A small workshop builds field machines to order, usually one at a time, for mine-clearance researchers and trainers. They need a remotely driven tracked mine detection robot that sweeps a metal detector's coil over the ground ahead of it, so that nobody has to walk there. It works by radio on soft soil, in scrub and over broken ground, in rain and dust. Three people load it into a van.

The detector is supplied. Its self-powered electronics are a cylinder 45.6 mm across and 321 mm long. Its potted winding is a ring 334 mm inside, 364 mm outside and 10 mm deep. Metal that moves near the coil spoils the reading.

| Need | Target or limit |
|---|---|
| Yearly volume | 5 |
| Works cost, without detector | €30,000 |
| Length, ready to sweep | 2,600 mm |
| Width over everything | 620 mm |
| Mass | 75 kg |
| Mean pressure on soft soil | 6 kPa |
| Travel speed | at least 0.4 m/s |
| Slope; step | 25°; 200 mm |
| Swept lane | at least 1.5 m wide, coil always 100 mm or more ahead of the tracks |
| Coil's underside | lowers to 60 mm or less, rises over 600 mm, stays level with the vehicle |
| Payload at the coil | 1.5 kg |
| Supply | 24 V on board, 45 minutes' work |
| Emergency stop | ISO 13850; every motion holds without power |
| Weather | steady rain, splashed mud |

---

**A coil 50 mm up and more than a metre out**

The coil decides the layout. It must skim the soil without touching it, well ahead of the tracks, so every bump under the vehicle is magnified at the coil. A short chassis with 360 mm between its wheels and the coil 1.30 m ahead of its middle lifts the coil 41 mm for a 10 mm bump under the front wheel (10 × 1,483/360). Stretch the base to 1,473 mm and the same bump lifts it 14 mm. So the vehicle must be long, and the 2,600 mm limit allows it.

A long rigid chassis rocks over each crest, though, and drops the coil as it does. I choose three track sections in a row, hinged across the vehicle, with a drive that pitches each end section by 35° either way. Nose up, the front belt's tip clears the ground by about 270 mm, which puts it on top of a 200 mm step.

My mass budget is 58 kg. A tally of the pieces comes nearer 67 kg, still to be weighed, so I size the drives for 67. Centre belts 72 mm wide and end belts 64 mm wide give 0.133 m² of flat run, and 657 N over that is 4.9 kPa.

**Six belts from two motors**

One motor for each belt would be simple to draw. But a 200 W gearmotor with its brake is 230 mm long, and the width limit leaves me an end box 224 mm wide inside, where the battery must also go. Four more motors and drives would also weigh on the cost aim. Instead, two track motors lie across the hull at opposite corners. Each drives one centre wheel, the toothed belt turns the other, and roller chains carry the drive to the end sections through hollow shafts on the hinge axes. A chain that turns about the hinge keeps its length at any pitch. All sprockets have 14 teeth, so all belts run at one speed.

At the motor, 0.4 Nm × 113 × 0.72 gives 33 Nm; I rate it at 28. On the belt's 91.7 mm pitch radius that is 305 N a side. A 25° slope needs 278 N for the weight and about 90 N for rolling, against 610 N. Turning on the full base, at a friction of 0.5, takes about 345 N a side. That is over the 305, though the 45 Nm peak gives 490 N briefly; for longer turns it must raise its end sections first, which has to be tried. At 50 rpm the belts run at 0.48 m/s. If one chain takes all 28 Nm, it pulls 1.3 kN on a 21.4 mm radius. The outer chains run in grease in closed milled cases, which also stiffen the hull's hinge arms.

**Lifting the hull on its tips**

Half of 67 kg on one tip, 0.462 m from the hinge, asks 152 Nm. A linear actuator on an 80 mm lever would need about 2 kN and 92 mm of stroke, and would have to cross the open gap between hull and box, in the mud. I use a 100 W gearmotor of 156:1 whose 17-tooth pinion climbs a steel sector of a 119-tooth wheel: 0.27 × 156 × 0.72 × 7 × 0.97 = 206 Nm, and I rate it at 200. That holds even if one tip carries 60% of the weight.

The sector sits on a hexagon of the hinge trunnion, and four 6 mm dowels take the torque into the hull. At the 280 Nm peak each sees 2.5 kN, or 69 MPa on the trunnion's 6 mm flange. The end box turns on 6808 bearings, and the pinion's shaft has a bearing of its own in the box wall, so the gearhead doesn't carry the tooth force alone.

**Sweeping and lifting**

A single arm with a motor at its wrist could keep the coil level, but it puts metal, weight and leads near the coil. A parallelogram does it with pins. It also shortens the lever: the coil moves without turning, so the lift feels its weight at 0.89 m and not at 1.30 m. In return the girders carry the tip's couple: with 3 kg there, 29 N × 0.413 m over 42 mm, or 290 N of push and pull, and 335 N with the boom fully raised.

The girders are lattices of 5 mm 5052 sheet, because their weight has to be swung as well. The detector's tube, its interface and the beacon ride in and on a box at the short end, 293 mm behind the pivot. With estimates of 3 kg at the tip, 3 kg of boom and 4.5 kg in the tail, the lift needs about 22 Nm. A 70 W gearmotor of 113:1 and a 5:1 sector give 50, and I rate it at 45. From −15° to +30° the coil's underside goes from 50 mm to about 725 mm.

The same gearmotor slews the turret through 4:1 and gives 40 Nm, rated 30. Bringing the tip's 3 kg at 1.30 m to 60°/s in half a second takes 11 Nm; boom and tail add about 3, and a 25° side slope about 13. The overturning moment stays under 50 Nm, so two angular-contact bearings 34 mm apart carry up to 1.5 kN each from it; at the slew's 60 Nm peak the gear's tooth force can add 1.7 kN at the upper one.

Past the boom's tip, the stem and its clamp are phenolic laminate, the holder and coil former PA12, and the coil's hinge screw nylon. The aluminium ferrule stays about 80 mm behind the coil's edge. It doesn't move against the coil, so the detector should balance it out. The girders' ends do turn as the boom lifts, about 210 mm behind the coil, and as it slews the front tracks' metal passes about 270 mm from the coil's edge. All three need a test.

**Plates, bar and no moulds**

At five a year no mould or casting pattern pays. The sides of hull, boxes and turret are 6061 plates, laser-cut, bored and pocketed to 1.5 mm skins, and screwed together. A weldment would need its bearing seats bored after welding. Covers and the boxes' other walls are folded 5052. Wheels, bosses and spacers are turned 6061; trunnions, axles, the slew's spindle and gear and the boom's root shafts are 7075. Track shafts, pinions and sectors are steel, and the pitch pinions and hinge shafts are case-hardened. Idlers and rollers are acetal. Odd shapes such as the camera hood are printed in PA12, and cleats are sawn from a polyurethane profile. Motors, bearings, belts, chains, batteries, drives, radios and camera are bought.

**Current, leads and stopping**

Two 12 V, 12 Ah lead-acid batteries, one in each end box, make 24 V and balance the vehicle. Lithium would be lighter, but the mass limit doesn't need it and the cost aim argues against it. Each box has two vents. Besides a bonding lead, four leads cross each hinge, running 108 mm along it in a slack bow above a skid, so that they bend gently at any pitch. The leads of the lift and the detector's interface pass down the hollow spindle; those of the beacon and the whip aerial hang outside, with slack for the slew.

The stop button and a watchdog relay sit in series with the main contactor's coil. When it drops, all six brakes close, and releasing the button starts nothing: the console must send a reset. But that button rides on the vehicle, where nobody can reach it in a minefield, so the console, not in the model yet, must have a latching stop of its own, which cuts its transmitter's supply. The relay is to drop 0.3 s after the last message. With 0.1 s allowed for contactor and brakes, the robot runs on for 0.48 × 0.4 = 0.19 m before they grip, and the coil swings on by up to 60 × 0.4 = 24°.

**Building and servicing**

Each side is built open on the bench with its chains and end tracks. Bulkheads, box wraps and floor join the sides; then come the centre belts, batteries, electronics tray, deck, turret, boom, tail and coil, and the hatch last. Belts are tensioned from outside, and the two 7.5 A fuses and the turret's plugs lie under the hatch. Changing a unit on the tray means lifting the deck. A battery comes out upward, after 18 lid screws and two in its frame, so charging goes through a socket.

**Against the brief**

- Length: met, 2,297 mm. Width: met, 552 mm over the bolt heads.
- Mass: met on estimate, 58 kg budgeted and about 67 kg tallied; to be weighed. Three people lift some 22 kg each, but have no handles yet.
- Soil pressure: met, 4.9 kPa at 67 kg.
- Speed: met, 0.48 m/s. Slope and step: to be tested; thrust and nose height suffice, but grip and the low belly's way over the edge are open.
- Lane: met. A 1.5 m lane takes 30° of slew each way, so that the round coil reaches well over its edges, and there the lowered coil is still about 110 mm ahead of the tracks. To leave no gaps, the controller must hold travel under 0.09 m/s: at the lane's edges the coil covers about 280 mm in the 3 s of a sweep there and back.
- Coil height: met on level ground, 50 to 725 mm, level throughout. With the front section raised, the controller raises the boom's lower limit. With the rear one raised it lowers the upper limit, because at 35° of pitch and 30° of lift the tail box would reach about 50 mm into the rear lid. Either section waits until the boom is clear.
- Payload: the lift suffices, with 22 of 45 Nm for the 3 kg that include the 1.5 kg; the lower girders' sideways buckling has still to be worked out.
- Detector: the electronics fit their 46 mm tube; the winding's groove has its exact size and must be given play.
- Supply: 24 V, met. 45 minutes: to be tested; at about 200 W the lead-acid pair gives some 60% of its 288 Wh, which suggests about 50 minutes.
- Stop: missed as drawn, and to be tested. The button on board is grey and must be red on yellow for ISO 13850. The operator's stop awaits the console. The circuit on board is laid out for the standard, but its performance level must be worked out; that a cut link drops the relay every time has to be shown; all six drives have spring-applied brakes, whose hold is to be tested too.
- Rain and mud: gaskets, glands and lip seals; to be tested.
- Volume: five a year, met with no tooling to pay off.
- Cost: not costed; prices and hours must be totalled against the €30,000 before release. Two track motors, one gearmotor type for slew and lift, lead-acid batteries and tool-free processes serve it.

Weak spots remain. No sensor measures the coil's height, and the camera sees only the coil's front part over the lid, not the soil under it. Carried too high, the coil can miss a mine that someone later treads on, so before release a range sensor, tested to find the soil under scrub and not to spoil the reading, must show the operator its height. That need is missed so far: the sensor's kind and its place near the coil have still to be worked out, and the model doesn't have it. The belly clears the ground by only 35 mm. If it drags in soft soil, larger wheels must lift it; that's open. The dowelled pairs are reamed together, so a spare for either piece must be reamed to the one that stays.

design.py (build123d, millimetres) builds the pieces and their assembly, and ends with product, the parts list, where each made piece names the folder of its shop programs. Part 1 of 5:

FILE: design.py
"""Tracked mine detection robot: three track sections, a slewing turret and a parallelogram boom with a search coil."""

import functools
import math
from collections import defaultdict
from contextlib import contextmanager

from build123d import *


# ---------------------------------------------------------------- sizes
X, Y, Z = Vector(1, 0, 0), Vector(0, 1, 0), Vector(0, 0, 1)
OVER = Rot(180, 0, 0)
PITCH = {3: 0.5, 4: 0.7, 5: 0.8, 6: 1, 8: 1.25, 12: 1.5, 16: 1.5}
CLEARANCE = {3: 3.4, 4: 4.5, 5: 5.5, 6: 6.6, 8: 9}
HEAD = {3: 5.5, 4: 7, 5: 8.5, 6: 10, 8: 13}
CLINCH = {3: (4.2, 6.3, 1.5), 4: (5.4, 7.9, 2), 6: (8.7, 11, 4)}  # self-clinching nuts: hole, body, height

AXLE_Z = 105
BELT_PITCH, BELT_RUN, BELT_SLACK = 8, 45, 0.5  # teeth between the centre wheels, and what comes off their centres so that the belt goes on loose
CHAIN_PITCH, CHAINS = 9.525, {"Outer": (10, 0.25, 50), "Inner": (15, 0.375, 93)}  # links between the sprockets, what comes off their centres, and the shoe's place from the first
CHAIN_REACH = {name: links * CHAIN_PITCH - slack for name, (links, slack, _) in CHAINS.items()}
WHEEL_X = (BELT_RUN * BELT_PITCH - BELT_SLACK) / 2  # centre wheel
HINGE_X = WHEEL_X + CHAIN_REACH["Outer"]  # pitch hinge
END_X = HINGE_X + CHAIN_REACH["Inner"]  # end wheel
PIVOT_Z, PIVOT_GAP = 425, 42  # lower boom pivot, and the upper one above it
TIP_X, TAIL_X = 890, -293

# Belts: HTD 8M, made endless to length, with a ground rubber back
WHEEL_TEETH, BELT_BACK, BELT_TOOTH = 72, 4, 3.4
WHEEL_R, WHEEL_W, IDLER_R, IDLER_U = 91, 38, 52.8, 321
WHEEL_HUB_R, WHEEL_NOSE = 17, 14  # the nose brings the wheel's outer bearing close to its plate
GUIDE_W, GUIDE_H, GUIDE_PLAY = 8, 7, 0.5  # the belt's guide rib runs in a groove of each wheel
GROOVE_D, GROOVE_R, GROOVE_TIP = 5.6, 90.2, 0.8  # HTD 8M groove, 3.6 deep with rounded tips, for a tooth 5.2 wide and 3.4 high
CENTRE_BELT_W, END_BELT_W, CENTRE_CLEATS, END_CLEATS = 72, 64, 38, 32
CLEAT_BASE, CLEAT_TOP, CLEAT_H, CLEAT_SEAT = 15, 13, 10, 0.5
CLEAT = [(-CLEAT_BASE / 2, 0), (CLEAT_BASE / 2, 0), (CLEAT_TOP / 2, CLEAT_H + CLEAT_SEAT), (-CLEAT_TOP / 2, CLEAT_H + CLEAT_SEAT)]
DISHES = {  # hub's radius, steps (radius, width left), windows
    "track wheel": (WHEEL_HUB_R, [(WHEEL_R - 5, GUIDE_W + 5), (WHEEL_R - 10, 3)], 42),
    "idler": (19, [(IDLER_R - 7, 6)], 20),
}
TAPER = math.degrees(math.asin((WHEEL_R - BELT_TOOTH - IDLER_R) / IDLER_U))  # lays the end belt's lower run flat

# Track frames; y is measured from the middle of the robot
PLATE_R, PLATE_TIP_R, PLATE_TIP_U, CENTRE_PLATE_T, END_OUTER_T, END_INNER_T = 90, 55, 319, 2, 2.5, 3
CENTRE_IN, CENTRE_OUT, END_IN, END_OUT = 186, 266, 139, 211  # faces between which the belts run
CENTRE_POSTS = [(x, z) for x in (-72, 72) for z in (-40, 40)]
END_POSTS = [(90, 49), (90, -49), (261, 40), (261, -40)]
END_WINDOWS, END_WINDOW_D = (123, 5), 42  # circle and count, where the box hides the inner plate
ROLLER_D, ROLLER_AXLE_D, SPACER_D = 24, 10, 14
ROLLER_Z = WHEEL_R - BELT_TOOTH - ROLLER_D / 2
CENTRE_ROLLERS = [(-42, -ROLLER_Z), (42, -ROLLER_Z)]
TOP_ROLLER_D, TOP_ROLLER_W, BELT_HUMP = 50, 10, math.sqrt(2 * BELT_SLACK * WHEEL_X)  # the top roller lifts the upper run until the slack is gone
TOP_ROLLER_Z = WHEEL_R - BELT_TOOTH + BELT_HUMP - TOP_ROLLER_D / 2
TOP_SLOT_Z, TOP_SLOT_RUN, JACK_RUN = 66, 32, 22  # the axle's lowest place; its slots in the outer and the inner plate
JACK_Z, JACK_BLOCK, JACK_SCREW, JACK_OUT = 101, (26, 10, 12), 8, 7  # a screw in this block on the inner plate draws the axle's inner end up
END_ROLLERS = [(u, (u * math.sin(math.radians(TAPER)) - ROLLER_Z) / math.cos(math.radians(TAPER))) for u in (152, 201)]
SLOT_U, SLOT_RUN, SLOT_RECESS, SLOT_RECESS_W = 330, 28, 1, 18
COLLAR_D, CLAMP_GAP, FLAT_WASHER_T = 20, 0.2, 1.6  # the idler's axle ends short of its plates, so that its screws clamp them on the collars
TAB_Z, TAB_R = 93, 21

# Drive line: hollow steel shafts, each in one piece with a sprocket, end in hexagons
SHAFT_D, SHAFT_BODY, SHAFT_BORE, HEX, HUB_D, WHEEL_HUB_L, WASHER_T, END_PLAY = 20, 23, 14, 17, 28, 24, 4, 0.5
KEY_W, KEY_H, KEY_L, KEY_SUNK = 6, 4, 18, 2.5  # DIN 6885-3
SECTOR_KEY_W, SECTOR_KEY_H, SECTOR_KEY_L, SECTOR_KEY_SUNK = 8, 7, 25, 4  # DIN 6885-1
CHAIN_ROLLER, SPROCKET_TEETH, SPROCKET_D, SPROCKET_T = 6.35, 14, 47, 5.2  # ISO 606 06B-1
INNER_CHAIN_Y, OUTER_CHAIN_Y, SPROCKET_L, THRUST_T, THRUST_PLAY = 83, 159, 17, 1, 0.2
SPROCKET_R = CHAIN_PITCH / 2 / math.sin(math.pi / SPROCKET_TEETH)
ROLLER_SEAT = CHAIN_ROLLER / 2 + 0.075
SEAT_ANGLE, FLANK_R, FLANK_ARC = 128, 16, 20  # the tooth gap of ISO 606; a flank's arc runs on past the tip
BOSS_D, BOSS_PILOT, BOSS_SUNK, BOSS_FLANGE, BOSS_SPIGOT, BOSS_PCD, SLEEVE_L = 68, 50, 2, 14, 46, 58, 24
BOSS_RECESS = BOSS_SUNK + 0.3  # deeper than the pilot, so that the boss seats on its flange only
TRUNNION_IN, TRUNNION_OUT, TRUNNION_D, TRUNNION_SEAT, TRUNNION_FLANGE_D, TRUNNION_FLANGE, TRUNNION_PCD, TRUNNION_HEX = 91, 144, 40, 44, 70, 6, 56, 34
RETAINER, RETAINER_T, HINGE_SHOULDER = 56, 2, 49  # the hinge bearing lies between a shoulder of the box's side and this square plate
RETAINER_SCREWS = [(x, y) for x in (-22.5, 22.5) for y in (-22.5, 22.5)]
DOWEL_D, DOWEL_L, DOWEL_SEAT, TRUNNION_DOWELS = 6, 16, 5.98, (30, 150, 210, 330)  # ISO 8734; both pieces are screwed together and reamed in line to the seat's size, then the one that comes off is reamed to the pin's
MOTOR_PILOT, MOTOR_PCD, MOTOR_SHAFT, MOTOR_KEY, MOTOR_KEYWAY = 28, 40, 12, 4, 7.8  # DIN 6885-1; the keyway's depth from the axis
MOTOR_KEYWAY_L, RELIEF_D, RELIEF_W = 21, 16.2, 3  # the broach runs out into a relief groove
SEAT_GRIP, JOURNAL_GRIP = 0.02, 0.01  # off a bearing's seat, onto its journal
CLOSE = 0.02  # off a journal that slides into its ring and is held by retaining compound: a thin bearing is pressed by its outer ring only
SLIDE, WIDE_SLIDE = 0.04, 0.1  # off a shaft or pilot that slides into its bore; the second from 40 across
HEX_PLAY = 0.1  # off the flats of a milled hexagon that slides into a broached one
ACETAL_GRIP = 0.08  # of a press fit with acetal, which also lies against a shoulder
BEARINGS = {"6004": (20, 42, 12), "6001": (12, 28, 8), "6804": (20, 32, 7), "6805": (25, 37, 7), "6808": (40, 52, 7), "71910": (50, 72, 12), "HK2016": (20, 26, 16)}

# Chain case, packed with grease: it shuts the outer chain in, makes a box of the hinge arm, and carries the centre shaft's outer bearing
CASE_R, CASE_WALL, CASE_DEPTH, CASE_FILLET = 30, 2.5, 34, 8  # its nose stands 7 clear of the end track's cleats
CASE_TOP, CASE_FACE = BOSS_D / 2 + CASE_WALL, CASE_DEPTH + CASE_WALL
CASE_HUB_D, CASE_BEARING, CASE_SEAL, CASE_LIP = 43, 45, (35, 5.5), (27, 1.5)  # the bearing's place from the arm; bores (diameter, length) beyond it
CASE_SEAL_Z = CASE_BEARING + BEARINGS["6805"][2]
CASE_HUB_END = CASE_SEAL_Z + CASE_SEAL[1] + CASE_LIP[1]
CASE_EAR_R, CASE_EAR_ANGLE, CASE_EAR_T, CASE_CAP = 42, 105, 12, (22, 4)
CASE_WINDOW, CASE_WINDOW_R, CASE_LID, CASE_LID_SCREW = (28, 17), 3.5, (47, 23, 10), 19  # over the upper run, for the shoe and the connecting link
SHOE, SHOE_R, SHOE_RIB, SHOE_FLOOR, SHOE_SCREW = (26, 12, 12), 25, (5.2, 1.5), 3, 35  # a screw sets each chain's shoe, whose rib carries the rollers
TENSIONER_T, TENSIONER_TOP, TENSIONER_SCREWS = 15, 74, (47, 58)  # the inner chain's, on the box's side under the sector's sweep

# Hull
SIDE_T, SKIN = 10, 1.5
HULL_Y, HULL_X, HULL_LOW, HULL_TOP, ARM_R = 124, 178, 45, 212, 36  # inside faces
ARM_FACE, ARM_RIB = HULL_Y + SIDE_T, 10  # a rib carries each hinge arm on across the side's pocket
BULKHEAD_T, TROUGH_H, TROUGH_DEPTH, TROUGH_WALL, FLANGE_REACH, FLANGE_T = 8, 56, 30, 2, 25, 6
BULKHEAD_SCREWS, HULL_GLAND_Z, GLAND_PITCH = (55, 152, 172), 59, 20
HULL_GLANDS = [42 + k * GLAND_PITCH for k in range(4)]  # one gland for each lead, screwed in from inside
RADIO_Z, RADIOS = 171, {"Video transmitter": (30, 36, 14), "Data radio": (30, 40, 14)}  # on the front and the rear bulkhead
SERVICE = {"Fuse holder": ((30, 24, 20), -40), "Socket block": ((30, 60, 14), -86)}  # size and y, on the rear bulkhead right under the hatch
SOCKETS, SOCKET_PITCH = ("lift power", "lift signal", "turret", "beacon", "service"), 10
HULL_STUD_Z, BOX_STUD, LUG_T, LUG_REACH = 141, (0, 135), 1, 22  # studs that bond the hull and the boxes to minus, and their ring lugs
FLOOR_T, FLOOR_SCREWS, FLOOR_END_SCREWS = 2.5, (-112, -32, 32, 112), (-52, 0, 52)
SKID_X, SKID_Y, SKID_DRAINS = 240, 111, [(196, y) for y in (-40, 0, 40)]  # the floor runs on under the leads at each hinge
DECK_T, DECK_X, DECK_Y, DECK_LIP_X, DECK_LIP_Y = 3, 205, 168, 222, 128
DECK_Z = HULL_TOP + DECK_T
DECK_SIDE_SCREWS = [(61 * k, 160) for k in range(-3, 4)]
DECK_END_SCREWS = [(196, 58 * k) for k in range(-2, 3)]
HATCH_X, HATCH_GAP, HATCH_T = -92, 0.5, 2  # behind this seam the deck is a hatch on a gasket
SILL_X, SILL_T, SILL_SCREWS = (-105, -75), 2.5, [(-99, y) for y in (-96, -32, 32, 96)]  # under the seam
LEDGE_L, LEDGE_W, LEDGE_H, LEDGE_T, LEDGE_SCREWS, LEDGE_Z = 380, 35, 20, 2, (-150, -72, 72, 150), 200
TRAY_T, TRAY_MOUNT_H, TRAY_MOUNTS = 1.5, 15, [(x, y) for x in (-128, 128) for y in (-36, 36)]
TRAY_Z = HULL_LOW + TRAY_MOUNT_H + TRAY_T
BOARD_L, BOARD_W, BOARD_T, BOARD_Y, BOARD_LIFT = 130, 90, 1.6, -60, 8.5
BOARD_HOLES = [(x, y) for x in (-60, 60) for y in (-40, 40)]
BOARD_PLUGS = {"stop": (-49, 38), "contactor": (-38, 38), "home": (-26, 38), "beacon": (-14, 38), "radio": (1, 38), "turret": (18, 38), "video": (33, 38), "supply": (47, 38), "drives": (-44, -38), "battery": (10, -38), "lamp": (44, -38), "service": (-32, 8)}
MODULES = {  # size between the ears, across, high; turned; places on the tray
    "Servo drive": ((54, 44, 24), 0, [(x, y) for x in (-101, 101) for y in (-72, 0, 72)]),
    "Contactor": ((44, 38, 46), 90, [(-46, 76)]),
    "Converter": ((44, 38, 14), 90, [(46, 76)]),
    "Distribution block": ((64, 40, 30), 0, [(22, 15)]),
}
STOP_AT, SWITCH_AT, LAMP_AT, SOCKET_AT, AERIAL_AT = (-140, 108), (-153, 47), (166, -88), (-30, -147), (40, -147)
SWITCH_BODY, SWITCH_NECK, SWITCH_EAR, SWITCH_STUD, SWITCH_STUD_L = (44, 28), 23, 27, 12, 12  # a battery isolator with two M8 studs
LAMP_PIVOT, LAMP_LUG, LAMP_FORK = (28, 12), 8, 20  # (x, z) from its stud; widths
TIE_MOUNTS = [(-170, 4), (-170, 104)]  # under the hatch, for the leads of the switch and the button
CHARGE_AT = (120, 100)
GROMMET_D, CAMERA_LEAD, LAMP_LEAD, BEACON_LEAD, HOME_LEAD = 12, (139, 0), (140, -88), (-64, 0), (66, 0)  # one hole for each lead
AERIAL_LEADS = [(14, 178), (32, 178)]
HOOD_X, HOOD_L, HOOD_W, HOOD_H, HOOD_SCREWS, CAMERA_X = 177, 90, 80, 97, [(166, -31), (166, 31)], 160
LENS_D, LENS_RISE = 24, 74  # as high as the hood allows, to see the lowered coil over the front lid

# End boxes; x is measured from the middle of the robot
BOX_Y, BOX_NEAR, BOX_FAR, BOX_LOW, BOX_TOP, BOX_RAMP, WRAP_T, BOX_FLANGE = 112, 250, 533, 40, 213, (30, 20), 1.5, 19  # inside faces
BOX_WALL_SCREWS, BOX_FLOOR_SCREWS = (70, 190), (307, 420, 480)
LEAD_SPAN = 108  # each lead runs so far along its hinge from gland to gland, and bends on 3.5 diameters or more at any pitch
LEAD_BOW = [(222, 5, 107), (214, 24, 115), (220, 44, 122), (228, 64, 117), (229, 84, 99), (220, 100, 75), (200, 107, 61)]  # its slack; y from the box's gland
BOX_GLANDS = [y - LEAD_SPAN for y in HULL_GLANDS]
BOX_LEAN, BOX_BEVEL = 3, (272, 80)  # the wall toward the hull leans out round the hinge bearing; its bevel (x on the floor, z on the wall) leaves the leads room
VENTS = [(62, 96), (0, 192)]  # (y, z) on the wall that faces the hull
WALL_UNITS = {"Battery fuse": ((44, 26, 22), (-50, 165)), "Junction box": ((30, 24, 14), (50, 165))}  # size and (y, z) on the same wall
VENT_BORE = 10.5  # inlet low and outlet high, each over the 0.81 cm2 that EN 62485-2 asks for six cells of 12 Ah on boost charge
LID_NEAR, LID_FAR, LID_Y, LID_T, GASKET_T, GASKET_SQUEEZED = 249, 543, 137, 2, 1.5, 1
LID_SIDE_SCREWS = [(279 + 56 * k, BOX_Y + SIDE_T / 2) for k in range(5)]
LID_END_SCREWS = [(x, y) for x in (BOX_NEAR + 11, BOX_FAR - 11) for y in (-93, -31, 31, 93)]
BATTERY, BATTERY_X, TERMINAL_Y, TERMINAL_Z = (95, 98, 151), 448, 35, 129  # it stands on end, its terminals away from the hinge
FRAME_H, FRAME_BASE, FRAME_WALL, FRAME_PLAY, FRAME_EAR = 15, 2.5, 3, 3.5, 61
PAD, PAD_T, PAD_SQUEEZED, LINER_H = 80, 5, 3.5, 12  # foam at its ends and all round takes a case that is 2 over or under size
BATTERY_Z = BOX_LOW + FRAME_BASE + PAD_SQUEEZED
FRAME_TOP = BATTERY_Z + BATTERY[2] + PAD_SQUEEZED + FRAME_BASE

# Pitch and lift drives: a braked gearmotor's pinion, with a bearing at the shaft's end, runs on a steel spur sector
MODULE, BACKLASH, PINION_TEETH, PITCH_PINION_TEETH, PITCH_FACE = 1.5, 0.1, 20, 17, 20
SECTORS = {  # teeth of the whole wheel, first and last tooth, bore, hub, its length, rim's width, web (from, to), windows (diameter, radius of their places)
    "pitch sector": (119, (-12, 12), TRUNNION_HEX, 47, PITCH_FACE, PITCH_FACE, (4, 9), (24, 49)),
    "lift sector": (100, (-14, 2), 24, 40, 26, 15, (11, 15), (20, 48)),
}
SECTOR_RIM, SECTOR_WAIST, SECTOR_WALL_GAP = 5, 0.6, 1  # under the teeth's roots; the share of the hub between the edges; hub to wall
PITCH_RANGE, PITCH_TRIP, PITCH_ANGLE = (-35, 35), (-36, 36), 32  # the pinion's place above the level
LIFT_RANGE, LIFT_TRIP, LIFT_TOOTH = (-15, 30), (-15.5, 31), 8  # the tooth that stands at the pinion with the boom level
OUTPUT_L, BRACKET_T, FOOT_NEAR, FOOT_FAR, FOOT_W, FOOT_SCREW, FOOT_DOWEL = 37, 7, 23, 39, 54, 10, 21
BRACKET_H = OUTPUT_L - BEARINGS["6001"][2]
LIMIT_INSET, LIMIT_FACE, LIMIT_COVER, LIMIT_SET = 13, 8, 1, 2  # inside the rim; a switch changes over with the web's edge this far over its face, and is set this far each way in its slots
JUNCTION_Z = 371  # in the turret
PITCH_RING_D, LIFT_RING_D, SENSOR_W, SENSOR_SCREW, READ_GAP = 56, 42, 10, 7, 0.5

# Slew drive
BASE_X, BASE_Y, BASE_T = 90, 128, 12
BASE_SCREWS = [(x, y) for x in (-81, 81) for y in (-110, 0, 110)]
SLEW_TEETH, SLEW_FACE = 80, 12
PINION_Y = MODULE * (SLEW_TEETH + PINION_TEETH) / 2
HOUSING_D, HOUSING_L, HOUSING_FLANGE, HOUSING_PCD, STOP_ANGLE, SLEW_MOTOR_PCD, SLEW_MOTOR_PILOT = 80, 46, 5, 94, 87, 35, 24
HOUSING_TOP = DECK_Z + BASE_T + HOUSING_FLANGE
GEAR_BORE, GEAR_HUB_L, SPINDLE_BORE, SPINDLE_PCD, SPINDLE_TOP, LOCKNUT_T, SPINDLE_THREAD_L = 52, 19, 37, 50, 290, 14, 16.5
HOME_X = 52  # of the magnet and of its switch
BRIDGE_R, BRIDGE_T = 20, 9  # a bridge carries the slew pinion's upper end
HOUSING_FLAT = HOME_X - SENSOR_W / 2 - 0.5

# Pedestal and turret
COVER_T = 1.2  # the sheets round pedestal, turret and tail box
PEDESTAL_TOP, PEDESTAL_SIDE_T, PEDESTAL_SCREWS, PEDESTAL_TOP_SCREWS, PLUG_AT, PLUG_L = 286, 6, (-76, 0, 76), (-78, 78), (8, 257), 36
TURRET_X, TURRET_Y, TURRET_LOW, TURRET_TOP, TURRET_FLOOR_T, TURRET_FLOOR_SCREWS = 80, 78, 296, 489, 10, (-60, 0, 60)
TURRET_FRONT_SCREWS, TURRET_REAR_SCREWS = (332, 400, 470), (400, 470)
BACK_L, BACK_TOP, BACK_WALL, BACK_SCREWS = 32, 379, 2.5, (306, 324)
BACK_UPSTAND = 10  # reaches up behind the hood's edge and keeps the rain out
HOLLOW_D, HOLLOW_DEPTH, HOLLOW_Z = 60, 20, 386  # in the back's top edge, for the detector tube's cap and boot with the boom fully raised
UPRIGHT_Y, UPRIGHT_T, UPRIGHT_BOLTS = 110, 6, [(-56, 328), (8, 324)]

# Boom
GIRDER_T, GIRDER_Y, GIRDER_TIP_Y, GIRDER_KINKS = 5, 103, 69, (45, 850)  # inside faces
GIRDER_BELLY, GIRDER_BACK, GIRDER_EYE, GIRDER_TAIL_EYE, CHORD, STRUT, STRUT_RUN = 16, 54, 17, 19, 10, 9, 0.97
GIRDER_YAW = math.degrees(math.atan((GIRDER_Y - GIRDER_TIP_Y) / (GIRDER_KINKS[1] - GIRDER_KINKS[0])))
TIES, TIE_V, TIE_D = (300, 604), -5, 12
SQUARE, ROOT_HUB_D, ROOT_HUB_L, ROOT_HUB_SCREWS = 14, 40, 14, [(x, y) for x in (-14, 14) for y in (-6, 6)]
PIN_D, BUSH_D, BUSH_FLANGE, BUSH_PLAY, PIN_L, ROOT_D = 10, 14, 2, 0.2, 10, 24

# Tip and coil; s runs along the stem from the holder's root
LINK_T, STEM_D, STEM_DIP, STEM_DROP, STEM_BACK, STEM_IN, HOLDER_S = 4, 25, 6.5, 37, 190, 40, 146
LINK_Y = GIRDER_TIP_Y - BUSH_FLANGE - LINK_T
CLAMP_L, CLAMP_H, CLAMP_SCREW, FERRULE_L = 36, 34, 10, 50
HOLDER_W, HOLDER_PIVOT, LUG_W, LUG_RISE = 36, (272, -19), 14, 22
RATING_PLATE, RATING_X = (70, 18, 0.5), 85
LUG_WASHER_T, LUG_GAP = 2, 1.6  # rubber washers hold the coil's tilt by friction
COIL_D, COIL_W, COIL_H, COIL_COVER_T, SKID_T, COIL_TIES = 370, 21, 13, 3, 5, 6

# Tail box and what it carries
TAIL_REAR, TAIL_FRONT, TAIL_LOW, TAIL_TOP, TAIL_SIDE_T, TAIL_LID_T = -399, -276, 398, 505, 8, 3  # inside faces
TAIL_Y = GIRDER_Y - BUSH_FLANGE
TAIL_WALL_SCREWS, TAIL_EDGE_SCREWS = (412, 490), (-385, -312)
TUBE_D, TUBE_WALL, TUBE_Z, TUBE_REAR, TUBE_L, CAP_L, CAP_IN, TUBE_SLEEVE_X, TUBE_SLEEVE_L = 50, 2, 548, -520, 349, 18, 14, -476, 70
CAP_D, CAP_SEAL = 54, (3.5, 3)  # the black ring under each cap, free and squeezed
KNOB_X, KNOB_ANGLE, INSERT_D = -448, 225, 45.6
BEACON_X, BEACON_Z, BEACON_PLATE_T, BEACON_PCD = -353, 581, 6, 101
BEACON_FLANGE_T, BEACON_BOSS_H, BEACON_START = 2.5, 6, -10
RING_T, RING_D, RING_SCREW, RINGS = 14, 64, 15, (BEACON_X - 37, BEACON_X + 37)
POSTS = [(BEACON_X + x, y) for x in (-22, 22) for y in (-39, 39)]
ARCH_TIE, ARCH_PAIR = (18, -8, 580), (8, 7)  # where the two leads are tied over the boom's root, and (y, z) from the grey to the black one
WHIP_AT, PUCK_AT = (-378, -70), (-301, -62)
BEAD = [(x, -128, 333) for x in (-58, -42)]  # the ends of a ferrite sleeve on the whip's lead
SIGNAL_LEAD, PUCK_LEAD = (-290, 64), (PUCK_AT[0] - 14, PUCK_AT[1])  # holes for leads, the second under the aerial's sealed base


# Turned pieces: steps (diameter, length) outside and inside, from z = 0
def tube(outside, inside, length):
    return [(outside, length)], [(inside, length)] if inside else []


def seat(bearing):
    return BEARINGS[bearing][1] - SEAT_GRIP, BEARINGS[bearing][2]


def journal(bearing):
    return BEARINGS[bearing][0] + JOURNAL_GRIP, BEARINGS[bearing][2]


def close_journal(bearing):
    return BEARINGS[bearing][0] - CLOSE, BEARINGS[bearing][2]


def grooved(d, length, rib):
    """A wheel's rim, with a groove for as much of the belt's rib as stands in it."""
    side = (length - GUIDE_W) / 2 - GUIDE_PLAY
    return [(d, side), (d - 2 * (rib + GUIDE_PLAY), GUIDE_W + 2 * GUIDE_PLAY), (d, side)]


def half_roller(d, width=None):
    """One of a pair, neck to neck; the outer one goes on after the belt, whose rib so climbs nothing."""
    (_, side), (neck, groove), _ = grooved(ROLLER_D, CENTRE_GAP - 1, GUIDE_H - BELT_TOOTH)
    return [*([(neck, side - width), (d, width)] if width else [(d, side)]), (neck, groove / 2)], [(ROLLER_AXLE_D + 0.2, side + groove / 2)]


CENTRE_GAP, END_GAP = CENTRE_OUT - CENTRE_IN, END_OUT - END_IN
SPROCKET_IN, BEARING_Y, MOTOR_SOCKET_Y = INNER_CHAIN_Y - SPROCKET_T / 2, BOX_Y + SIDE_T - BOSS_SUNK, HULL_Y + 5
END_WHEEL_Y, CENTRE_WHEEL_Y = (END_IN + END_OUT - WHEEL_W) / 2, (CENTRE_IN + CENTRE_OUT - WHEEL_W) / 2
RACE_IN, RACE_OUT, SEAL_Y = TRUNNION_IN - THRUST_T - THRUST_PLAY, TRUNNION_OUT + THRUST_T, HULL_Y + SIDE_T - BOSS_SUNK + BEARINGS["6004"][2] + 1
TEETH, WHEEL_SEAT, ROOT_PIN = (SPROCKET_D, SPROCKET_T), (SHAFT_D - SLIDE, WHEEL_HUB_L - END_PLAY), (PIN_D, GIRDER_T + PIN_L)
ROOT_END = [(SHAFT_D - CLOSE, SIDE_T - 2), (SHAFT_D - SLIDE, GIRDER_Y - TURRET_Y - SIDE_T + 2), ROOT_PIN]
IDLER_SEAT, COLLAR_L = (BEARINGS["6001"][1] - ACETAL_GRIP, BEARINGS["6001"][2]), (END_GAP - WHEEL_W) / 2
IDLER_END = [(12 - SLIDE, COLLAR_L - CLAMP_GAP), journal("6001")]
NEEDLE_SEAT = (BEARINGS["HK2016"][1] - 0.03, BEARINGS["HK2016"][2])  # R6, for a drawn cup in light alloy
TRUNNION = ([(TRUNNION_D - WIDE_SLIDE, BOX_Y - TRUNNION_IN), close_journal("6808"), (TRUNNION_SEAT - WIDE_SLIDE, ARM_FACE - BOX_Y - BEARINGS["6808"][2]), (TRUNNION_FLANGE_D, TRUNNION_FLANGE), (38, 4)],
            [NEEDLE_SEAT, (23, TRUNNION_OUT - TRUNNION_IN - 2 * NEEDLE_SEAT[1]), NEEDLE_SEAT])
PINION = [(22, GEAR_HUB_L - SLEW_FACE + 3), (MODULE * (PINION_TEETH + 2), SLEW_FACE + 2)]
TURNED = {
    "track wheel": ([*grooved(2 * WHEEL_R, WHEEL_W, GUIDE_H), (2 * WHEEL_HUB_R, WHEEL_NOSE)], [(HEX, WHEEL_HUB_L), (25, 6 + WHEEL_NOSE), seat("6001")]),
    "idler": (grooved(2 * IDLER_R, WHEEL_W, GUIDE_H - BELT_TOOTH), [IDLER_SEAT, (24, WHEEL_W - 16), IDLER_SEAT]),
    "centre stub": ([(22, (CENTRE_GAP - WHEEL_W) / 2 - WHEEL_NOSE - 1), (16, 1), journal("6001")], []),
    "end stub": ([(22, (END_GAP - WHEEL_W) / 2 - WHEEL_NOSE - 1), (16, 1), journal("6001")], []),
    "axle boss": ([(BOSS_PILOT - WIDE_SLIDE, BOSS_SUNK), (BOSS_D - WIDE_SLIDE, BOSS_FLANGE), (BOSS_SPIGOT, END_INNER_T)], [seat("6004"), (38, 7)]),
    "trunnion": TRUNNION,
    "drive trunnion": TRUNNION,
    "centre shaft": ([(SHAFT_D - SLIDE, HULL_Y + SIDE_T - BOSS_SUNK - MOTOR_SOCKET_Y), journal("6004"), (25, 1), (HUB_D, OUTER_CHAIN_Y - SPROCKET_T / 2 - SEAL_Y), TEETH,
                      (close_journal("6805")[0], ARM_FACE + CASE_HUB_END - OUTER_CHAIN_Y - SPROCKET_T / 2), (SHAFT_BODY, CENTRE_WHEEL_Y - ARM_FACE - CASE_HUB_END), WHEEL_SEAT], []),
    "hinge shaft": ([TEETH, (HUB_D, RACE_IN - SPROCKET_IN - SPROCKET_T), (SHAFT_D - 0.01, RACE_OUT - RACE_IN), (SHAFT_D - SLIDE, SPROCKET_L - END_PLAY)], []),
    "end shaft": ([TEETH, (SHAFT_BODY, BEARING_Y - SPROCKET_IN - SPROCKET_T), journal("6004"), (SHAFT_D - SLIDE, SLEEVE_L + WHEEL_HUB_L - END_PLAY)], []),
    "sprocket": ([(HUB_D, OUTER_CHAIN_Y - SPROCKET_T / 2 - RACE_OUT), TEETH, (HUB_D, RACE_OUT + SPROCKET_L - OUTER_CHAIN_Y - SPROCKET_T / 2)], [(HEX, SPROCKET_L)]),
    "seal sleeve": tube(HUB_D, SHAFT_D + 0.1, SLEEVE_L),
    "end washer": tube(24, 0, WASHER_T + 1),
    "centre spacer": tube(SPACER_D, 0, CENTRE_GAP),
    "end spacer": tube(SPACER_D, 0, END_GAP),
    "centre standoff": tube(SPACER_D, 0, CENTRE_IN - CENTRE_PLATE_T - ARM_FACE),
    "end standoff": tube(16, 9, BOSS_FLANGE),
    "centre roller": half_roller(ROLLER_D),
    "top roller": half_roller(TOP_ROLLER_D, TOP_ROLLER_W),
    "end roller": (grooved(ROLLER_D, END_GAP - 1, GUIDE_H - BELT_TOOTH), [(ROLLER_AXLE_D + 0.2, END_GAP - 1)]),
    "centre roller axle": tube(ROLLER_AXLE_D, 0, CENTRE_GAP),
    "top roller axle": tube(ROLLER_AXLE_D, 0, CENTRE_GAP + CENTRE_PLATE_T + JACK_BLOCK[2] + 1),
    "end roller axle": tube(ROLLER_AXLE_D, 0, END_GAP),
    "idler axle": ([*IDLER_END, (15, WHEEL_W - 2 * BEARINGS["6001"][2]), *IDLER_END[::-1]], []),
    "idler collar": ([(COLLAR_D, COLLAR_L - 2), (16, 2)], [(12.1, COLLAR_L)]),
    "pitch pinion": tube(MODULE * (PITCH_PINION_TEETH + 2), MOTOR_SHAFT, PITCH_FACE),
    "battery post": tube(8, 0, FRAME_TOP - BOX_LOW - 2 * FRAME_H),
    "slew housing": ([(HOUSING_D - WIDE_SLIDE, HOUSING_L - HOUSING_FLANGE), (106, HOUSING_FLANGE)], [seat("71910"), (67, HOUSING_L - 24), seat("71910")]),
    "slew spindle": ([(50, SPINDLE_THREAD_L), (close_journal("71910")[0], LOCKNUT_T + 2 + HOUSING_L - SPINDLE_THREAD_L), (GEAR_BORE - WIDE_SLIDE, GEAR_HUB_L), (60, SPINDLE_TOP - HOUSING_TOP - GEAR_HUB_L), (40, 4)], [(SPINDLE_BORE, SPINDLE_TOP + 4 - HOUSING_TOP + HOUSING_L + LOCKNUT_T + 2)]),
    "slew gear": ([(60, GEAR_HUB_L - SLEW_FACE), (MODULE * (SLEW_TEETH + 2), SLEW_FACE)], [(GEAR_BORE, GEAR_HUB_L)]),
    "turret pinion": (PINION, [(MOTOR_SHAFT, GEAR_HUB_L + 5)]),
    "slew pinion": ([*PINION, (SHAFT_BODY, 1), close_journal("6804")], [(MOTOR_SHAFT, GEAR_HUB_L + 6 + BEARINGS["6804"][2])]),
    "turret flange": ([(130, TURRET_LOW - SPINDLE_TOP + 2)], [(122, 2), (40.1, TURRET_LOW - SPINDLE_TOP)]),
    "root shaft": ([*ROOT_END[::-1], (ROOT_D - SLIDE, 2 * TURRET_Y), *ROOT_END], []),
    "girder hub": tube(ROOT_HUB_D, SQUARE - 1, ROOT_HUB_L),
    "upright spacer": tube(16, 6.6, UPRIGHT_Y - TURRET_Y - SIDE_T),
    "pivot bush": ([(20, BUSH_FLANGE - BUSH_PLAY), (BUSH_D + ACETAL_GRIP, PIN_L - BUSH_FLANGE - BUSH_PLAY)], [(PIN_D + 0.2, PIN_L - 2 * BUSH_PLAY)]),
    "tip rod": tube(SPACER_D, 0, 2 * LINK_Y),
    "stem": tube(STEM_D, 10, STEM_BACK + STEM_IN),
    "ferrule": ([(40, 8), (52, FERRULE_L - 8)], [(STEM_D + 0.1, 14), (44, FERRULE_L - 14)]),
    "tube cap": ([(TUBE_D - 2 * TUBE_WALL - 0.2, CAP_IN + CAP_SEAL[1]), (CAP_D, CAP_L - CAP_SEAL[1])], [(36, CAP_IN + CAP_L - 9), (0, 9)]),
    "tube sleeve": ([(CAP_D, TUBE_SLEEVE_L / 2), (CAP_D - 1, TUBE_SLEEVE_L / 2)], [(TUBE_D + 0.2, TUBE_SLEEVE_L)]),
    "beacon post": tube(10, 0, BEACON_Z - TAIL_TOP - TAIL_LID_T),
}


def near_x(z):
    """The inside of an end box's leaning wall."""
    return BOX_NEAR - (BOX_TOP - WRAP_T - z) * math.tan(math.radians(BOX_LEAN))


# Bent sheets: corners (x, z) of the inside face, thickness, width
BOX_OUTLINE = [(BOX_NEAR, BOX_TOP - WRAP_T), (near_x(BOX_BEVEL[1]), BOX_BEVEL[1]), (BOX_BEVEL[0], BOX_LOW), (BOX_FAR - BOX_RAMP[0], BOX_LOW), (BOX_FAR, BOX_LOW + BOX_RAMP[1]), (BOX_FAR, BOX_TOP - WRAP_T)]
FOLDED = {
    "box wrap": ([(BOX_NEAR + BOX_FLANGE, BOX_TOP - WRAP_T), *BOX_OUTLINE, (BOX_FAR - BOX_FLANGE, BOX_TOP - WRAP_T)], WRAP_T, 2 * (BOX_Y + SIDE_T)),
    "pedestal cover": ([(BASE_X, DECK_Z + 2), (BASE_X, PEDESTAL_TOP), (-BASE_X, PEDESTAL_TOP), (-BASE_X, DECK_Z + 2)], COVER_T, 2 * (BASE_Y + PEDESTAL_SIDE_T)),
    "turret hood": ([(TURRET_X, TURRET_LOW), (TURRET_X, TURRET_TOP), (-TURRET_X, TURRET_TOP), (-TURRET_X, BACK_TOP + 0.5)], COVER_T, 2 * (TURRET_Y + SIDE_T)),
    "tail wrap": ([(TAIL_REAR, TAIL_TOP), (TAIL_REAR, TAIL_LOW), (TAIL_FRONT, TAIL_LOW), (TAIL_FRONT, TAIL_TOP)], COVER_T, 2 * TAIL_Y),
}


# ---------------------------------------------------------------- features that many pieces share
def at(point, axis=Z, x=None):
    """A place whose z points along axis."""
    axis = Vector(axis).normalized()
    return Location(Plane(origin=Vector(point), z_dir=axis, x_dir=x or (Y if abs(axis.X) > 0.9 else (X - axis * axis.X))))


def polar(r, angle, centre=(0, 0)):
    return centre[0] + r * math.cos(math.radians(angle)), centre[1] + r * math.sin(math.radians(angle))


def ring(pcd, count, start=0, centre=(0, 0)):
    return [polar(pcd / 2, start + 360 * k / count, centre) for k in range(count)]


def turned_by(point, angle, centre=(0, 0)):
    return polar(math.hypot(*point), math.degrees(math.atan2(point[1], point[0])) + angle, centre)


def on(z, points, axis=Z):
    return [at((x, y, z), axis) for x, y in points]


def length_of(name):
    return sum(length for _, length in TURNED[name][0])


def half_section(outside, inside, edge=0.5):
    """Corners (r, z) of a turned piece, up the outside and down the bore, with its outer corners chamfered."""
    def stairs(steps):
        z, out = 0, []
        for d, length in steps:
            out += [(d / 2, z), (d / 2, z + length)]
            z += length
        return out
    up = stairs(outside)
    corners = up + (stairs(inside) or [(0, 0), (0, up[-1][1])])[::-1]
    corners = [c for k, c in enumerate(corners) if c[0] or corners[k - 1][0] or corners[(k + 1) % len(corners)][0]]
    out = []
    for k, b in enumerate(corners):
        a, c = Vector(corners[k - 1]) - Vector(b), Vector(corners[(k + 1) % len(corners)]) - Vector(b)
        cut = min(edge, a.length / 3, c.length / 3)
        convex = b[0] and c.cross(a).Z > 0 and cut > 0.15
        out += [(round(b[0] + v.normalized().X * cut, 3), round(b[1] + v.normalized().Y * cut, 3)) for v in (a, c)] if convex else [b]
    return out


def section(corners):
    """A half section, to be revolved about z."""
    return Plane.XZ * Face(Wire.make_polygon([(r, z, 0) for r, z in corners]))


def turn(name):
    revolve(section(half_section(*TURNED[name])), Axis.Z)


def outline(corners, radius=0):
    """A flat polygon in XY with all corners rounded."""
    face = Face(Wire.make_polygon([(x, y, 0) for x, y in corners]))
    face = face if face.normal_at().Z > 0 else -face
    return face.fillet_2d(radius, face.vertices()) if radius else face


def oblong(x0, y0, x1, y1):
    return [(x0, y0), (x1, y0), (x1, y1), (x0, y1)]


def pear(big, small, reach):
    """Two circles, reach apart along x, and their tangents."""
    lean = math.degrees(math.acos((big - small) / reach))
    a, b, c, d = polar(big, lean), polar(big, -lean), polar(small, -lean, (reach, 0)), polar(small, lean, (reach, 0))
    return Face(Wire([Edge.make_three_point_arc(a, (-big, 0), b), Edge.make_line(b, c), Edge.make_three_point_arc(c, (reach + small, 0), d), Edge.make_line(d, a)]))


def blend(radius):
    """Rounds every inside corner of the open sketch, for the mill."""
    offset(amount=radius, kind=Kind.INTERSECTION)
    offset(amount=-radius, kind=Kind.ARC)


def pockets(shapes, z, depth, radius=7):
    """Pockets from the face at z; a negative depth goes down."""
    for corners in shapes:
        extrude(Pos(0, 0, z) * outline(corners, radius), abs(depth), dir=Z * math.copysign(1, depth), mode=Mode.SUBTRACT)


def seats(d, z0, z1, points):
    with Locations(*[(x, y, (z0 + z1) / 2) for x, y in points]):
        Cylinder(d / 2, abs(z1 - z0), mode=Mode.SUBTRACT)


def hole_section(kind, d, depth):
    """Half section of a hole that goes down from z = 0."""
    r = CLEARANCE[d] / 2 if kind in ("clear", "sunk", "counterbored") else d / 2
    if kind == "tap":
        core, end = (d - PITCH[d]) / 2, depth + 2 * PITCH[d]
        return [(0, 0), (r, 0), (r, -depth), (core, -depth), (core, -end), (0, -end - 0.6 * core)]
    if kind == "socket":
        return [(0, 0), (r, 0), (r, -depth), (r - 0.1, -depth), (r - 0.1, -depth - 1), (0, -depth - 1 - 0.6 * (r - 0.1))]
    if kind == "blind":
        return [(0, 0), (r, 0), (r, -depth), (0, -depth - 0.6 * r)]
    if kind == "sunk":  # ISO 10642
        return [(0, 0), (1.12 * d, 0), (r, r - 1.12 * d), (r, -depth), (0, -depth)]
    if kind == "counterbored":  # ISO 4762
        return [(0, 0), (HEAD[d] / 2 + 0.25, 0), (HEAD[d] / 2 + 0.25, -d - 0.2), (r, -d - 0.2), (r, -depth), (0, -depth)]
    return [(0, 0), (r, 0), (r, -depth), (0, -depth)]


def holes(kind, d, depth, places):
    """Kinds: tap, socket (reamed) and blind; thread, clear, sunk, counterbored, ream, drill and jig (through; jig is held to 0.08)."""
    with Locations(*places):
        add(Solid.revolve(section(hole_section(kind, d, depth)), 360, Axis.Z), mode=Mode.SUBTRACT)


def clinch_holes(d, depth, places):
    holes("jig", CLINCH[d][0], depth, places)


def end_holes(name, low, high):
    """Tapped holes (size, depth) in both ends of a turned piece."""
    holes("tap", *low, [at((0, 0, 0), -Z)])
    holes("tap", *high, [at((0, 0, length_of(name)))])


def key_seats(radius, heights, width=KEY_W, length=KEY_L, sunk=KEY_SUNK):
    """Seats for parallel keys, on the +x side of a shaft."""
    for z in heights:
        floor = Plane((radius - sunk, 0, z - (length - width) / 2), x_dir=Z, z_dir=X)
        extrude(floor * pear(width / 2, width / 2, length - width), sunk + 1, dir=X, mode=Mode.SUBTRACT)


def keyway(width, to, z0, z1):
    """A broached keyway on the +x side of a bore."""
    extrude(Pos(0, 0, z0) * outline(oblong(0, -width / 2, to, width / 2)), z1 - z0, dir=Z, mode=Mode.SUBTRACT)


def hexagon(flats, angle=0):
    return outline(ring(flats / math.cos(math.radians(30)), 6, angle))


def hex_bore(flats, z0, z1):
    """Broached."""
    extrude(Pos(0, 0, z0) * hexagon(flats), z1 - z0, dir=Z, mode=Mode.SUBTRACT)


def hex_end(flats, z0, z1, angle=0):
    """Milled on a shaft's end, to slide into a bore of these flats."""
    extrude(Pos(0, 0, z0) * (hexagon(2 * flats) - hexagon(flats - HEX_PLAY, angle)), z1 - z0, dir=Z, mode=Mode.SUBTRACT)


def sprocket_flank():
    """Foot, middle and end of a gap's flank on +y, about the roller's centre."""
    centre = polar(ROLLER_SEAT + FLANK_R, 180 - SEAT_ANGLE / 2)
    return [polar(FLANK_R, share * FLANK_ARC - SEAT_ANGLE / 2, centre) for share in (0, 0.5, 1)]


def sprocket_gap():
    """A roller's seat between two convex flanks, open toward +x."""
    high = sprocket_flank()
    low = [(x, -y) for x, y in high]
    arcs = [high[::-1], (high[0], (-ROLLER_SEAT, 0), low[0]), low]
    return Face(Wire([*[Edge.make_three_point_arc(*arc) for arc in arcs], Edge.make_line(low[-1], high[-1])]))


def sprocket_teeth(z):
    """From z on; a gap stands on +y."""
    gaps = [Rot(0, 0, 90 + k * 360 / SPROCKET_TEETH) * Pos(SPROCKET_R, 0, z) * sprocket_gap() for k in range(SPROCKET_TEETH)]
    extrude(gaps, SPROCKET_T, dir=Z, mode=Mode.SUBTRACT)


def fold(name):
    """A strip of FOLDED, with its metal to the right of its corners' run and bends of one thickness."""
    corners, t, width = FOLDED[name]
    points = [Vector(x, z) for x, z in corners]
    right = [(b - a).normalized().cross(Z) for a, b in zip(points, points[1:])]
    mitres = [(a + b) * (t / (1 + a.dot(b))) for a, b in zip([right[0], *right], [*right, right[-1]])]
    face = outline([(p.X, p.Y) for p in points] + [((p + m).X, (p + m).Y) for p, m in zip(points, mitres)][::-1])
    for p, m, a, b in zip(points[1:], mitres[1:], right, right[1:]):
        for spot, radius in zip((p, p + m), (t, 2 * t) if a.cross(b).Z > 0 else (2 * t, t)):
            face = face.fillet_2d(radius, [face.vertices().sort_by_distance(spot)[0]])
    extrude(Plane.XZ.offset(-width / 2) * face, width, dir=-Y)


def tooth_gap(module, teeth, backlash, angle=0):
    """The outline of one gap between involute teeth of 20 degrees, about the given angle."""
    pitch_r, pressure = module * teeth / 2, math.radians(20)
    base, root, top = pitch_r * math.cos(pressure), pitch_r - 1.25 * module, pitch_r + 1.3 * module
    involute = lambda r: math.tan(math.acos(min(base / r, 1))) - math.acos(min(base / r, 1))
    half = lambda r: math.degrees(math.pi / 2 / teeth + backlash / 2 / pitch_r + involute(r) - involute(pitch_r))
    low = max(base, root + 0.2 * module)
    flanks = [[polar(r, angle + s * half(r)) for r in (low, (low + top) / 2, top)] for s in (-1, 1)]
    feet = [polar(root, angle + s * (half(low) - math.degrees(0.12 * module / root))) for s in (-1, 1)]
    return Wire([Edge.make_line(feet[0], flanks[0][0]), Edge.make_three_point_arc(*flanks[0]), Edge.make_line(flanks[0][2], flanks[1][2]),
                 Edge.make_three_point_arc(*flanks[1][::-1]), Edge.make_line(flanks[1][0], feet[1]), Edge.make_line(feet[1], feet[0])])


def spur_teeth(teeth, z0, z1, numbers=None):
    """Tooth 0 stands on +x; numbers: the teeth that a gap follows."""
    gaps = [Pos(0, 0, z0) * Face(tooth_gap(MODULE, teeth, BACKLASH, (k + 0.5) * 360 / teeth)) for k in numbers or range(teeth)]
    extrude(gaps, z1 - z0, dir=Z, mode=Mode.SUBTRACT)


def loop_legs(loop, lift=0):
    """loop: wheels (x, z, radius), clockwise; one with a negative radius presses from outside. Gives for each its centre, its radius, the outward angles at which the loop meets and leaves it, and the straight after it."""
    pairs = list(zip(loop, loop[1:] + loop[:1]))
    leaves = [math.degrees(math.atan2(b[1] - a[1], b[0] - a[0]) + math.acos((a[2] - b[2]) / math.dist(a[:2], b[:2]))) for a, b in pairs]
    return [(a[:2], a[2] + lift, leave + (meet - leave) % math.copysign(360, a[2]), leave, math.sqrt(math.dist(a[:2], b[:2]) ** 2 - (a[2] - b[2]) ** 2))
            for (a, b), meet, leave in zip(pairs, leaves[-1:] + leaves[:-1], leaves)]


def loop_length(loop, lift=0):
    return sum(r * math.radians(meet - leave) + straight for _, r, meet, leave, straight in loop_legs(loop, lift))


def along_loop(loop, run, lift=0, sunk=0):
    """Point (x, z) and outward angle after this run from under the first wheel. The run is measured at a lift off the loop."""
    for centre, r, meet, leave, straight in loop_legs(loop, lift):
        arc = r * math.radians(meet - leave)
        if run <= arc + straight:
            angle = meet - math.degrees(min(run, arc) / r)
            return polar(max(run - arc, 0), leave - 90, polar(r - sunk, angle, centre)), angle
        run -= arc + straight


def meshed_runs(loop, lift, teeth, links):
    """The runs at which teeth or rollers stand on a loop between two equal wheels, with so many links from one to the other."""
    half, lower = math.pi * (loop[0][2] + lift), loop[-1][0]
    parts = [(half, teeth // 2), (loop_length(loop, lift) - 2 * half - lower, links), (half, teeth // 2), (lower, links)]
    return [sum(before for before, _ in parts[:n]) + k * length / count for n, (length, count) in enumerate(parts) for k in range(count)]


def shoe_crown(name):
    """From the sprockets' axes to the shoe's rib, once it has taken up a new chain's slack. Its screw has travel for 2 per cent of wear."""
    _, slack, place = CHAINS[name]
    return SPROCKET_R + CHAIN_ROLLER / 2 - math.sqrt(4 * slack * place * (1 - place / CHAIN_REACH[name]))


CENTRE_LOOP = [(0, 0, WHEEL_R), (WHEEL_X, TOP_ROLLER_Z, TOP_ROLLER_D / 2 + BELT_TOOTH), (2 * WHEEL_X, 0, WHEEL_R)]
END_LOOP = [(0, 0, WHEEL_R), (*polar(IDLER_U, -TAPER), IDLER_R + BELT_TOOTH)]
CORD_LIFT = WHEEL_TEETH * BELT_PITCH / 2 / math.pi - WHEEL_R

def cleat_spots(loop, count):
    return [along_loop(loop, k * loop_length(loop, BELT_BACK) / count, BELT_BACK, CLEAT_SEAT) for k in range(count)]


def sector_radii(name):
    """Of the teeth's tips, and of the rim's inside."""
    pitch_r = MODULE * SECTORS[name][0] / 2
    return pitch_r + MODULE, pitch_r - 1.25 * MODULE - SECTOR_RIM


def sector_edges(name, r):
    """The angles of a sector's two straight edges at a radius."""
    teeth, (first, last), _, hub, *_ = SECTORS[name]
    splay = math.degrees(math.asin(SECTOR_WAIST * hub / 2 / r) - math.asin(SECTOR_WAIST * hub / 2 / sector_radii(name)[0]))
    return (first - 0.5) * 360 / teeth - splay, (last + 0.5) * 360 / teeth + splay


def trip_edges(name):
    """The radius of a sector's limit switches, and the two angles on the sector at which a switch's middle stands as it changes over."""
    r = sector_radii(name)[1] - LIMIT_INSET
    return r, [edge + s * math.degrees((LIMIT_FACE / 2 - LIMIT_COVER) / r) for edge, s in zip(sector_edges(name, r), (-1, 1))]


def switch_screws(switches):
    """switches: (x, z) and the angle along which each lies."""
    return [polar(s * SENSOR_SCREW, angle, spot) for spot, angle in switches for s in (-1, 1)]


def ears(size):
    """Where the two screws of a cased unit stand, from its middle."""
    return [s * (size[0] / 2 + 4) for s in (-1, 1)]


def foot_spots(centre, angle, across):
    """Screws or dowels of a motor bracket whose foot lies toward the angle."""
    return [turned_by(((FOOT_NEAR + FOOT_FAR) / 2, s * across), angle, centre) for s in (-1, 1)]


def end_point(u, v):
    """(x, z) of a point of an end track's plates."""
    return turned_by((u, v), -TAPER, (END_X, AXLE_Z))


# ---------------------------------------------------------------- hull (plates: x along the robot, y up, z from the inside face out)
HULL_END = HULL_X + BULKHEAD_T
CASE_EARS = [((x, 0), s * CASE_EAR_ANGLE) for x in (0, CHAIN_REACH["Outer"]) for s in (-1, 1)]  # the axis that each stands out from, and its angle
CASE_SCREWS = [polar(CASE_EAR_R, angle, centre) for centre, angle in CASE_EARS]


def make_hull_side():
    axles, hinges = [(s * WHEEL_X, AXLE_Z) for s in (-1, 1)], [(s * HINGE_X, AXLE_Z) for s in (-1, 1)]
    with BuildPart() as part:
        with BuildSketch():
            add(outline(oblong(-HULL_END - 2, HULL_LOW, HULL_END + 2, HULL_TOP)))
            with Locations((0, AXLE_Z)):
                SlotCenterToCenter(2 * HINGE_X, 2 * ARM_R)
            for s, centre in zip((-1, 1), hinges):
                add([Location(centre, 90 + s * (way * CASE_EAR_ANGLE - 90)) * pear(24, 6, CASE_EAR_R) for way in (-1, 1)])
        extrude(amount=SIDE_T)
        bays = [[(81, 53), (158, 53), (158, 70), (143, 85), (143, AXLE_Z - ARM_RIB / 2), (81, AXLE_Z - ARM_RIB / 2)], oblong(2, 53, 63, 205),
                [(81, AXLE_Z + ARM_RIB / 2), (143, AXLE_Z + ARM_RIB / 2), (143, 125), (158, 140), (158, 154), (172, 154), (172, 191), (142, 191), (142, 205), (81, 205)]]
        pockets([[(s * x, y) for x, y in bay] for bay in bays for s in (-1, 1)], 0, SIDE_T - SKIN)
        seats(BOSS_PILOT, SIDE_T - BOSS_RECESS, SIDE_T, axles)
        seats(MOTOR_PILOT, 0, SIDE_T, axles)
        seats(TRUNNION_SEAT, 0, SIDE_T, hinges)
        holes("thread", 5, SIDE_T, on(SIDE_T, [p for c in axles for p in ring(BOSS_PCD, 4, 45, c)] + [p for c in hinges for p in ring(TRUNNION_PCD, 6, 0, c)]))
        holes("thread", 5, SIDE_T, on(SIDE_T, [(s * (WHEEL_X + x), AXLE_Z + z) for x, z in CASE_SCREWS for s in (-1, 1)]))
        holes("ream", DOWEL_SEAT, SIDE_T, on(SIDE_T, [polar(TRUNNION_PCD / 2, angle, hinges[0]) for angle in TRUNNION_DOWELS]))
        holes("counterbored", 5, SIDE_T - BOSS_SUNK, on(SIDE_T - BOSS_SUNK, ring(MOTOR_PCD, 4, 0, axles[0])))
        holes("clear", 4, SIDE_T, on(SIDE_T, [(s * (HULL_X + BULKHEAD_T / 2), z) for s in (-1, 1) for z in BULKHEAD_SCREWS]))
        holes("clear", 6, SIDE_T, on(SIDE_T, [(x, AXLE_Z + z) for x, z in CENTRE_POSTS]))
        holes("thread", 4, SIDE_T, on(SIDE_T, [(x, LEDGE_Z) for x in LEDGE_SCREWS]))
        holes("drill", GROMMET_D, SIDE_T, on(SIDE_T, AERIAL_LEADS))
        holes("thread", 4, 9, [at((x, HULL_LOW, SIDE_T / 2), -Y) for x in FLOOR_SCREWS])
    return part.part


BULKHEAD_RIBS = [0, *[-y for _, y in SERVICE.values()]]  # each carries a cased unit
RADIO_EARS = [RADIO_Z + z for z in ears(RADIOS["Data radio"])]


def make_bulkhead():
    """x across the robot, y up, z from the inside face out. The trough takes a track motor."""
    with BuildPart() as part:
        extrude(outline(oblong(-HULL_Y, HULL_LOW, HULL_Y, HULL_TOP)), BULKHEAD_T)
        extrude(outline(oblong(-HULL_Y, HULL_TOP - FLANGE_T, HULL_Y, HULL_TOP)), FLANGE_REACH)
        extrude(outline(oblong(-HULL_Y, AXLE_Z - TROUGH_H / 2 - TROUGH_WALL, HULL_Y, AXLE_Z + TROUGH_H / 2 + TROUGH_WALL)), TROUGH_DEPTH + TROUGH_WALL)
        pockets([oblong(-HULL_Y, AXLE_Z - TROUGH_H / 2, HULL_Y, AXLE_Z + TROUGH_H / 2)], 0, TROUGH_DEPTH, 0)
        bays = [(-108, -58), (-54, -4), *[(a + 4, b - 4) for a, b in zip(BULKHEAD_RIBS, [*BULKHEAD_RIBS[1:], 112])]]
        pockets([oblong(a, 137, b, 205) for a, b in bays] + [oblong(a, 50, b, 73) for a, b in ((-106, -57), (-47, -5), (5, 31))], 0, BULKHEAD_T - SKIN)
        holes("tap", 3, 5, on(0, [(x, z) for x in BULKHEAD_RIBS for z in RADIO_EARS], -Z))
        holes("clear", 5, BULKHEAD_T, on(BULKHEAD_T, [(0, HULL_STUD_Z)]))
        holes("thread", 12, BULKHEAD_T, on(BULKHEAD_T, [(y, HULL_GLAND_Z) for y in HULL_GLANDS]))
        holes("tap", 4, 11.5, [at((s * HULL_Y, z, BULKHEAD_T / 2), X * s) for s in (-1, 1) for z in BULKHEAD_SCREWS] + [at((y, HULL_LOW, BULKHEAD_T / 2), -Y) for y in FLOOR_END_SCREWS])
        holes("thread", 4, FLANGE_T, [at((y, HULL_TOP, x - HULL_X), Y) for x, y in DECK_END_SCREWS])
    return part.part


FLOOR_HOLES = [(x, s * (HULL_Y + SIDE_T / 2)) for x in FLOOR_SCREWS for s in (-1, 1)] + [(s * (HULL_X + BULKHEAD_T / 2), y) for s in (-1, 1) for y in FLOOR_END_SCREWS]
RIM_HOLES = [(x, s * y) for x, y in DECK_SIDE_SCREWS for s in (-1, 1)] + [(s * x, y) for x, y in DECK_END_SCREWS for s in (-1, 1) if y or s < 0]
DECK_HOLES, HATCH_HOLES = [p for p in RIM_HOLES if p[0] > HATCH_X], [p for p in RIM_HOLES if p[0] < HATCH_X]
SWITCH_SCREWS = [(SWITCH_AT[0], SWITCH_AT[1] + s * SWITCH_EAR) for s in (-1, 1)]
SILL_BOLTS = [p for p in BASE_SCREWS if p[0] < 0]


def make_hull_floor():
    with BuildPart() as part:
        with BuildSketch():
            RectangleRounded(2 * (HULL_END + 2), 2 * ARM_FACE, 2)
            RectangleRounded(2 * SKID_X, 2 * SKID_Y, 8)
        extrude(amount=FLOOR_T)
        holes("clear", 4, FLOOR_T, on(FLOOR_T, FLOOR_HOLES + TRAY_MOUNTS))
        holes("drill", 6, FLOOR_T, on(FLOOR_T, [(s * x, y) for x, y in SKID_DRAINS for s in (-1, 1)]))
    return part.part


LEDGE_NUTS = [(x, y - HULL_Y - SIDE_T) for x, y in DECK_SIDE_SCREWS]


def make_deck_ledge():
    """An angle along x; its corner is the origin, its long leg lies along y."""
    with BuildPart() as part:
        with BuildSketch(Plane.YZ):
            Polygon((0, 0), (LEDGE_W, 0), (LEDGE_W, LEDGE_T), (LEDGE_T, LEDGE_T), (LEDGE_T, LEDGE_H), (0, LEDGE_H), align=None)
        extrude(amount=LEDGE_L / 2, both=True)
        clinch_holes(4, LEDGE_T, on(0, LEDGE_NUTS, -Z))
        holes("drill", 13, LEDGE_T, on(0, [(x, -y - HULL_Y - SIDE_T) for x, y in (SOCKET_AT, AERIAL_AT)], -Z))
        holes("clear", 4, LEDGE_T, [at((x, 0, HULL_TOP - LEDGE_Z), -Y) for x in LEDGE_SCREWS])
    return part.part


def deck_plan(x0, x1, lip=(DECK_LIP_X, DECK_LIP_Y, 12), length=DECK_X):
    """The deck's outline, between two cuts across it."""
    with BuildSketch() as plan:
        RectangleRounded(2 * length, 2 * DECK_Y, 5)
        RectangleRounded(2 * lip[0], 2 * lip[1], lip[2])
        add(outline(oblong(x0, -DECK_Y, x1, DECK_Y)), mode=Mode.INTERSECT)
    return plan.sketch


def make_deck():
    with BuildPart() as part:
        with BuildSketch():
            add(deck_plan(HATCH_X, DECK_LIP_X))
            RectangleRounded(2 * BASE_X - 36, 2 * BASE_Y - 20, 10, mode=Mode.SUBTRACT)
        extrude(amount=DECK_T)
        holes("clear", 4, DECK_T, on(DECK_T, DECK_HOLES + HOOD_SCREWS + [(CAMERA_X, y) for y in (-12, 12)]))
        holes("clear", 5, DECK_T, on(DECK_T, BASE_SCREWS))
        holes("drill", 16.5, DECK_T, on(DECK_T, [CHARGE_AT]))
        holes("drill", GROMMET_D, DECK_T, on(DECK_T, [CAMERA_LEAD, LAMP_LEAD]))
        holes("clear", 6, DECK_T, on(DECK_T, [LAMP_AT]))
        clinch_holes(6, DECK_T, on(DECK_T, [SOCKET_AT, AERIAL_AT]))
    return part.part
